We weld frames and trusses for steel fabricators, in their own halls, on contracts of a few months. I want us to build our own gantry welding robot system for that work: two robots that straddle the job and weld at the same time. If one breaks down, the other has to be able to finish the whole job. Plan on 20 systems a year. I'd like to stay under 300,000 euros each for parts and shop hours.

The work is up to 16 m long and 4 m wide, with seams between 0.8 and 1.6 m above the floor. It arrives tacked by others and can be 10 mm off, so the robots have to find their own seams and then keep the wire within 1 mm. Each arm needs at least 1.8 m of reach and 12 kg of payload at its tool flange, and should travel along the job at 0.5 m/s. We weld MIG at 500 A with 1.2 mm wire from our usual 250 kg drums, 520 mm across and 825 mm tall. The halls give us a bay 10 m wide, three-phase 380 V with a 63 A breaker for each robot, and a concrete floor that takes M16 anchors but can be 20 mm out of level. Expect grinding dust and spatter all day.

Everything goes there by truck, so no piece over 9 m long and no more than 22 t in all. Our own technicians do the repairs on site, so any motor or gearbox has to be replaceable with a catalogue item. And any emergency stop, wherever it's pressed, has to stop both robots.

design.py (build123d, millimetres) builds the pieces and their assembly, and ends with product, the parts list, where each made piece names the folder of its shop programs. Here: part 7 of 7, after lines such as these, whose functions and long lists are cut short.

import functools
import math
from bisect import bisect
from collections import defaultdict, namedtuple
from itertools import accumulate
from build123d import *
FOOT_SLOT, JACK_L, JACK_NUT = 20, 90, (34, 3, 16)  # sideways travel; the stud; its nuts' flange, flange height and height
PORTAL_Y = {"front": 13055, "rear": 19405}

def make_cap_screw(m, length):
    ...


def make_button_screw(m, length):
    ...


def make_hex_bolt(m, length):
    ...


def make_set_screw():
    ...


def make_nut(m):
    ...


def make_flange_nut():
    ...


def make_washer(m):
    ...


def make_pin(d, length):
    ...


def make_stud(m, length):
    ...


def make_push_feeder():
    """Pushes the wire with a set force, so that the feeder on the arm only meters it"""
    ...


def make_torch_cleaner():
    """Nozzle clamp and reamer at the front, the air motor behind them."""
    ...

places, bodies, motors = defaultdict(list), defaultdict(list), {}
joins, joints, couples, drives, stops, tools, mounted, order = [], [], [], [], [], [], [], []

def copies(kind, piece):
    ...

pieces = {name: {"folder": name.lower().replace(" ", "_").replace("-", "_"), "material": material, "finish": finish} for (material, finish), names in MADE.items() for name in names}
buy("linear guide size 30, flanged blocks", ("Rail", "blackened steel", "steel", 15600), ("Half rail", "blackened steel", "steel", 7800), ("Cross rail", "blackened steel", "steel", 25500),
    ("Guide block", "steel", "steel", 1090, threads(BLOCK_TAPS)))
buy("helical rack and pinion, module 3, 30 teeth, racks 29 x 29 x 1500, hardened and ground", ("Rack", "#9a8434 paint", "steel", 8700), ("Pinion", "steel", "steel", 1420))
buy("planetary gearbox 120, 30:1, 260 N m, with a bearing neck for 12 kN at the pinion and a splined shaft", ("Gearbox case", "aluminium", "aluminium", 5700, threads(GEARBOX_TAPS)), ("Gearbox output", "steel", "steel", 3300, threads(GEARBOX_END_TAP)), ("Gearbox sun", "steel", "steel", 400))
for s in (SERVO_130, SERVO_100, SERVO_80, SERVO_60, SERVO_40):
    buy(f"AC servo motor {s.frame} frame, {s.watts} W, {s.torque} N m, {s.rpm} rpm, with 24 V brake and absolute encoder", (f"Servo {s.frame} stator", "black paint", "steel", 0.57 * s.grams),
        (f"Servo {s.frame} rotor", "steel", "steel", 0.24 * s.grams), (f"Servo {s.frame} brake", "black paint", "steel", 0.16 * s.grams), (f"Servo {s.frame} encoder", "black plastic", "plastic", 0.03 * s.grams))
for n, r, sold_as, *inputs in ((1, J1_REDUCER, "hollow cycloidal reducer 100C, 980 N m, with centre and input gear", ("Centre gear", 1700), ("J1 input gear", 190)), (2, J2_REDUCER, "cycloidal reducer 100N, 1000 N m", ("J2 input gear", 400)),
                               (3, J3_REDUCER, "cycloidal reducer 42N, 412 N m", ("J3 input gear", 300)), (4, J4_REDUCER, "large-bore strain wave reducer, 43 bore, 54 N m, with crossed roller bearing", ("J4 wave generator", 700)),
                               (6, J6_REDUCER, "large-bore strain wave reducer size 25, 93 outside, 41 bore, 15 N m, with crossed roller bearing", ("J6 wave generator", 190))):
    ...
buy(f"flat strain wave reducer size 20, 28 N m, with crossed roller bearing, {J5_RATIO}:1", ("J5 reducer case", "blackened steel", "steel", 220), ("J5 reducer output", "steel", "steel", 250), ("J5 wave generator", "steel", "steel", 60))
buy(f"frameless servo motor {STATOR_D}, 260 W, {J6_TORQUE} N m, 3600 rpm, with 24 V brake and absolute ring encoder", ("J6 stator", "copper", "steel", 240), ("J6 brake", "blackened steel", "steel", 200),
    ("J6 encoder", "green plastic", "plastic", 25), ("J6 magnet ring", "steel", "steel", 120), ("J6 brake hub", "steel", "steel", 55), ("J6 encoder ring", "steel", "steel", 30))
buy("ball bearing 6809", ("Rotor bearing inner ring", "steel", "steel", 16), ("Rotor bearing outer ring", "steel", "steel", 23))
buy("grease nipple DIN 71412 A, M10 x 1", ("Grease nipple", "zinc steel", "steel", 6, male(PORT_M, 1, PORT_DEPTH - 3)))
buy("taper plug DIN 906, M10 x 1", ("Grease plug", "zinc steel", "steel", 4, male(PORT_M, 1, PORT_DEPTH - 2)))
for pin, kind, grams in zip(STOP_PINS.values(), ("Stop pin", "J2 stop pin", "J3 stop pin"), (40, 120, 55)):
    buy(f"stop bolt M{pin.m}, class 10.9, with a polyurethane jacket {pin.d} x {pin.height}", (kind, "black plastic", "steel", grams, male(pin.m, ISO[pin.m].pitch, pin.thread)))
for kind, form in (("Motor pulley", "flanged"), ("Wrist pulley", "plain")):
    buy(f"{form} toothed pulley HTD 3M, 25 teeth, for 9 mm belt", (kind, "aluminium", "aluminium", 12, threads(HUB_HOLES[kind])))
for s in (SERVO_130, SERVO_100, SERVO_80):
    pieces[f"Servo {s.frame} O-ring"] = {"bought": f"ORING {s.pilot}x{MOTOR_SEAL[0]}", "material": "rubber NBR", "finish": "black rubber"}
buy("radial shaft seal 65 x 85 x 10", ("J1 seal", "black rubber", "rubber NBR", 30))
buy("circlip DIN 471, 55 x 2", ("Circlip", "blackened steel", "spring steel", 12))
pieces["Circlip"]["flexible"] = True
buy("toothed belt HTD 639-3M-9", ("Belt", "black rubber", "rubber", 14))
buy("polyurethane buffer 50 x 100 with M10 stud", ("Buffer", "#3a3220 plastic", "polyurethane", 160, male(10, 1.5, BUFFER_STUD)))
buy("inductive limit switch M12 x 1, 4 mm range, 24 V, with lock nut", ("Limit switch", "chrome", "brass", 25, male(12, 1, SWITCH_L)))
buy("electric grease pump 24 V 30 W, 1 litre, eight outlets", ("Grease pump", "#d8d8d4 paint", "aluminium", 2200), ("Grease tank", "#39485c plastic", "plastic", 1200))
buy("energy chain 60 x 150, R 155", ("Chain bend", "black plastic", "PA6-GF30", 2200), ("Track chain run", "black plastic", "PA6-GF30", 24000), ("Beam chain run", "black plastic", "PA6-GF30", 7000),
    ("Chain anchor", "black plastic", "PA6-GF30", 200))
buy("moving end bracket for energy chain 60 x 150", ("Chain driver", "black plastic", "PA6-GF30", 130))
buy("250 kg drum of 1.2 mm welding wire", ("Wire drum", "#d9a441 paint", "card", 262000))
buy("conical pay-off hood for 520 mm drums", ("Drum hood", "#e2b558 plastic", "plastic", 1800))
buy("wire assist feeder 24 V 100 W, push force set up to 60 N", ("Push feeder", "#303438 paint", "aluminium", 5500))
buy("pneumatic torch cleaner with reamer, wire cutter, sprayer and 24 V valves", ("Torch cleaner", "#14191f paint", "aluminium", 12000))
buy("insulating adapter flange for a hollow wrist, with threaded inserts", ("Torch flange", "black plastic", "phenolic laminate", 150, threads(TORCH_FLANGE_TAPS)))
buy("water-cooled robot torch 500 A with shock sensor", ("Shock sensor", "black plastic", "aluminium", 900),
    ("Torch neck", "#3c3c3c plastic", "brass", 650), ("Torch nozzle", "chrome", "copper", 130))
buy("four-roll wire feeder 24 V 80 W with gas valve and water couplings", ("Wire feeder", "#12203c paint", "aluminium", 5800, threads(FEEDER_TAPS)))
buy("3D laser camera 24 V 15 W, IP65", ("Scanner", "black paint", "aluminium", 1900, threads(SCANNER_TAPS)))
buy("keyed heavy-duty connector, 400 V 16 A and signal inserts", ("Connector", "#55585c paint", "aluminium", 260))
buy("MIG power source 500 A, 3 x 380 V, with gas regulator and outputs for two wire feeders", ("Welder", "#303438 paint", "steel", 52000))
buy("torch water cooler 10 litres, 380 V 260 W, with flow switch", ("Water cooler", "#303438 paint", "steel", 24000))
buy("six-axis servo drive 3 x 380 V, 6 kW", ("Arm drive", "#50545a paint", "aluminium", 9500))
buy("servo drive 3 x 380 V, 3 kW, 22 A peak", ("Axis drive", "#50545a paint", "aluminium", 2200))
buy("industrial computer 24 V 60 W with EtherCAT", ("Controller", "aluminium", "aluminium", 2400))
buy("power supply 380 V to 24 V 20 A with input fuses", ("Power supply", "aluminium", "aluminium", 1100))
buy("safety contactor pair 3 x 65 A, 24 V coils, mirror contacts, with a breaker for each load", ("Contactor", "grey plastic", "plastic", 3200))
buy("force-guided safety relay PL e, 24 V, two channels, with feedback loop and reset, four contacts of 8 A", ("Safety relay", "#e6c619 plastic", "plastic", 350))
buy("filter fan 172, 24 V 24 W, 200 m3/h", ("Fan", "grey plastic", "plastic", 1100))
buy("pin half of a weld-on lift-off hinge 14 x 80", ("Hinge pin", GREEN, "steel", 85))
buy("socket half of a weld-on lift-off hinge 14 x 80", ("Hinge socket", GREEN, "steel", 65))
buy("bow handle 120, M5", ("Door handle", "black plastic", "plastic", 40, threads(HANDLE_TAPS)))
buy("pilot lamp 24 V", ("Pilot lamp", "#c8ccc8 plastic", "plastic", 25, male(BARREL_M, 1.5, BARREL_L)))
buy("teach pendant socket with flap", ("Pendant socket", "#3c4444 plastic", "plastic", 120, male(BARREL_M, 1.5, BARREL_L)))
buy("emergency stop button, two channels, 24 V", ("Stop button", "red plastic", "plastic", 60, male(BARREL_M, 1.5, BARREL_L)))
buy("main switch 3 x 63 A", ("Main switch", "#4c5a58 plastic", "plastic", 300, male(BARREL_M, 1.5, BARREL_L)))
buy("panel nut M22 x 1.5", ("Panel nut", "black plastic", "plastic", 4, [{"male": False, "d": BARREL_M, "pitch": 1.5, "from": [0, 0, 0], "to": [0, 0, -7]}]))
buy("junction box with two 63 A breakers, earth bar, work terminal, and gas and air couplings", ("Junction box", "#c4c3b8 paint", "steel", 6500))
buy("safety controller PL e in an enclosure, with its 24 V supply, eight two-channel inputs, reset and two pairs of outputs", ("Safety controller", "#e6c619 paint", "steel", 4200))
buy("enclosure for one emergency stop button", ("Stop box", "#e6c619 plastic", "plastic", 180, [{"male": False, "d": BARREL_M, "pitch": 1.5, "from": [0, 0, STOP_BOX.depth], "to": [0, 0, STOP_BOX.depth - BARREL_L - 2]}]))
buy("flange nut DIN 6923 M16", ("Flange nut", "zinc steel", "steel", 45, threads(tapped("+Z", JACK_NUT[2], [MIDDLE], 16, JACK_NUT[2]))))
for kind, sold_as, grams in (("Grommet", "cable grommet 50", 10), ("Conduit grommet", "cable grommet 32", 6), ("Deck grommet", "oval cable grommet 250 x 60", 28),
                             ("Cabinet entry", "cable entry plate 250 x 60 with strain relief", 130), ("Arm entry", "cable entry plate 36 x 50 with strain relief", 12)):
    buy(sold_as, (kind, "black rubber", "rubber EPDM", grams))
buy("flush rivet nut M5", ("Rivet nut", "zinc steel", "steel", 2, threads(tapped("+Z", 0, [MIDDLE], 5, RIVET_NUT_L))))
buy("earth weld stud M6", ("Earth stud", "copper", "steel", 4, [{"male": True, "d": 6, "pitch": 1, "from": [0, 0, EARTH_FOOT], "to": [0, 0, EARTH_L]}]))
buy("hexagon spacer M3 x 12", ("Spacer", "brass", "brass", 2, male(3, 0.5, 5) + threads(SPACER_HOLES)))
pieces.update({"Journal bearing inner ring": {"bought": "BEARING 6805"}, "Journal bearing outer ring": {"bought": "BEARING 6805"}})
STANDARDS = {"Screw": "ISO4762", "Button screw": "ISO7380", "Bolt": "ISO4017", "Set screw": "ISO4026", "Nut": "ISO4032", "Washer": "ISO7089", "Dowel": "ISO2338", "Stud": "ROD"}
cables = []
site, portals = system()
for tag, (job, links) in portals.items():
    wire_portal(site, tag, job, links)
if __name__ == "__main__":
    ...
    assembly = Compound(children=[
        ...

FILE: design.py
        *copies("Push feeder", make_push_feeder()),  # Push feeder
        *copies("Torch cleaner", make_torch_cleaner()),  # Torch cleaner
        *copies("Bolt M16x50", make_hex_bolt(16, 50)),  # Bolt M16x50
        *copies("Bolt M20x45", make_hex_bolt(20, 45)),  # Bolt M20x45
        *copies("Bolt M20x55", make_hex_bolt(20, 55)),  # Bolt M20x55
        *copies("Button screw M4x10", make_button_screw(4, 10)),  # Button screw M4x10
        *copies("Button screw M5x12", make_button_screw(5, 12)),  # Button screw M5x12
        *copies("Button screw M6x10", make_button_screw(6, 10)),  # Button screw M6x10
        *copies("Button screw M6x12", make_button_screw(6, 12)),  # Button screw M6x12
        *copies("Button screw M6x20", make_button_screw(6, 20)),  # Button screw M6x20
        *copies("Button screw M8x25", make_button_screw(8, 25)),  # Button screw M8x25
        *copies("Dowel 6x20", make_pin(6, 20)),  # Dowel 6x20
        *copies("Dowel 4x10", make_pin(4, 10)),  # Dowel 4x10
        *copies("Dowel 10x40", make_pin(10, 40)),  # Dowel 10x40
        *copies("Dowel 12x30", make_pin(12, 30)),  # Dowel 12x30
        *copies("Nut M6", make_nut(6)),  # Nut M6
        *copies("Nut M16", make_nut(16)),  # Nut M16
        *copies("Flange nut", make_flange_nut()),  # Flange nut
        *copies("Screw M3x6", make_cap_screw(3, 6)),  # Screw M3x6
        *copies("Screw M3x10", make_cap_screw(3, 10)),  # Screw M3x10
        *copies("Screw M3x16", make_cap_screw(3, 16)),  # Screw M3x16
        *copies("Screw M4x10", make_cap_screw(4, 10)),  # Screw M4x10
        *copies("Screw M4x12", make_cap_screw(4, 12)),  # Screw M4x12
        *copies("Screw M4x14", make_cap_screw(4, 14)),  # Screw M4x14
        *copies("Screw M4x25", make_cap_screw(4, 25)),  # Screw M4x25
        *copies("Screw M5x8", make_cap_screw(5, 8)),  # Screw M5x8
        *copies("Screw M5x14", make_cap_screw(5, 14)),  # Screw M5x14
        *copies("Screw M5x20", make_cap_screw(5, 20)),  # Screw M5x20
        *copies("Screw M5x30", make_cap_screw(5, 30)),  # Screw M5x30
        *copies("Screw M6x8", make_cap_screw(6, 8)),  # Screw M6x8
        *copies("Screw M6x14", make_cap_screw(6, 14)),  # Screw M6x14
        *copies("Screw M6x20", make_cap_screw(6, 20)),  # Screw M6x20
        *copies("Screw M6x35", make_cap_screw(6, 35)),  # Screw M6x35
        *copies("Screw M6x40", make_cap_screw(6, 40)),  # Screw M6x40
        *copies("Screw M6x55", make_cap_screw(6, 55)),  # Screw M6x55
        *copies("Screw M8x20", make_cap_screw(8, 20)),  # Screw M8x20
        *copies("Screw M8x25", make_cap_screw(8, 25)),  # Screw M8x25
        *copies("Screw M8x30", make_cap_screw(8, 30)),  # Screw M8x30
        *copies("Screw M8x35", make_cap_screw(8, 35)),  # Screw M8x35
        *copies("Screw M8x40", make_cap_screw(8, 40)),  # Screw M8x40
        *copies("Screw M8x65", make_cap_screw(8, 65)),  # Screw M8x65
        *copies("Screw M10x25", make_cap_screw(10, 25)),  # Screw M10x25
        *copies("Screw M10x30", make_cap_screw(10, 30)),  # Screw M10x30
        *copies("Screw M10x40", make_cap_screw(10, 40)),  # Screw M10x40
        *copies("Screw M10x45", make_cap_screw(10, 45)),  # Screw M10x45
        *copies("Screw M10x65", make_cap_screw(10, 65)),  # Screw M10x65
        *copies("Screw M12x20", make_cap_screw(12, 20)),  # Screw M12x20
        *copies("Screw M12x45", make_cap_screw(12, 45)),  # Screw M12x45
        *copies("Screw M16x45", make_cap_screw(16, 45)),  # Screw M16x45
        *copies("Screw M16x55", make_cap_screw(16, 55)),  # Screw M16x55
        *copies("Set screw M4x4", make_set_screw()),  # Set screw M4x4
        *copies("Stud M12x30", make_stud(12, 30)),  # Stud M12x30
        *copies("Stud M16x90", make_stud(16, JACK_L)),  # Stud M16x90
        *copies("Washer M4", make_washer(4)),  # Washer M4
        *copies("Washer M10", make_washer(10)),  # Washer M10
        *copies("Washer M12", make_washer(12)),  # Washer M12
    ])
    for kind in places:
        family, _, size = kind.rpartition(" ")
        if family in STANDARDS:
            pieces[kind] = {"bought": f"{STANDARDS[family]} {size}"}

    def both(**moves):
        return {f"{tag} {joint}": values[k] for joint, values in moves.items() for k, tag in enumerate(PORTAL_Y)}

    product = {
        "name": "Twin-portal gantry welding robot system",
        "yearly": 20,
        "pieces": pieces,
        "bodies": {"ground": [], **{name: members for name, members in bodies.items() if name != "ground"}},
        "joins": joins,
        "joints": joints,
        "couples": couples,
        "drives": drives,
        "stops": stops,
        "tools": tools,
        # Supply of each portal: 3 x 380 V from a 63 A breaker in the junction box, by the track's chain to the main switch. From there
        #   straight to the 24 V supply (1 A), and by the safety contactors to the welder (37 A), the cooler (1 A), the arm's drive and
        #   three axis drives (16 A together; 22 A peak a motor).
        # 24 V 20 A, by the relay board's fuses: controller with camera, switches and cleaner (4 A, fuse 5 A), safety relay with contactors and
        #   brakes (6 A, 7.5 A), drives' logic (2 A, 3 A), fan (1 A, 2 A), both pumps (2.5 A, 4 A), which the controller switches by the board's relay.
        # Earth: the mains' core to the stud on the cabinet's deck; from there to door, panel, lid and portal, and in each motor's cable.
        # Travel motors and cross motor: one axis drive each, by a hybrid cable (4 x 2.5 mm2, brake pair, encoder pairs); the cabinet's battery
        #   board backs their encoders. A switch on each carriage squares the portal at its own end; further ones see the other portal and the beam's ends.
        # J1 to J6: the arm's drive, by its power and signal cables to the base's connector, then one hybrid cable a motor
        #   (1.5 mm2 to J1 and J2, 1 to J3, 0.5 to J4, 0.34 to J5 and J6); the base's battery board backs the encoders.
        # Stop: one safety controller serves the whole machine. Each portal's safety cable brings it the two channels of the buttons on cabinet,
        #   left leg and pendant; the site's desk button, gates and light curtains plug into it. Any of them drops both portals' safety relays.
        #   Each relay opens a contactor on each channel, the drives' safe torque off and the brakes' 24 V (5 A), and reads the mirror contacts back.
        #   Only the desk's reset closes them again; the lamp shows it, and the controller has to enable the drives anew.
        # The welder drives and regulates the arm's feeder with its gas valve, and the push feeder, each by a control cable; the first also brings
        #   back the torch's shock sensor. Limit switches, cleaner, welder and camera go to the controller.
        # Arc: 500 A by 95 mm2 from the welder to the feeder, by the torch cable to the wire, and from the work by the junction box back.
        # Gas runs from the junction box by the welder's regulator to the feeder's valve, water from the cooler to the feeder and back;
        #   the torch cable holds them all. Air at 6 bar runs to the cleaner, grease to the travel blocks. The site earths the tracks.
        "cables": cables,
        "order": order,
        "stands": False,
        "mounted": mounted,
        "show": [{"move": both(travel=(-6000, -2500), cross=(-1500, -3200), J1=(70, -60), J2=(35, 30), J3=(-55, -50), J5=(-75, -70)), "seconds": 2.5},
                 {"move": both(travel=(-9500, -4000), J4=(30, -30), J6=(60, -60)), "seconds": 2.5, "steady": True},
                 {"move": both(cross=(-3000, -1800), J1=(-40, 40), J4=(-20, 20), J6=(-60, 60)), "seconds": 1.5},
                 {"move": both(**{joint: (0, 0) for joint in ("travel", "cross", "J1", "J2", "J3", "J4", "J5", "J6")}), "seconds": 2.5}],
        "spec": {"grams": 19_000_000, "volts": 380},
    }
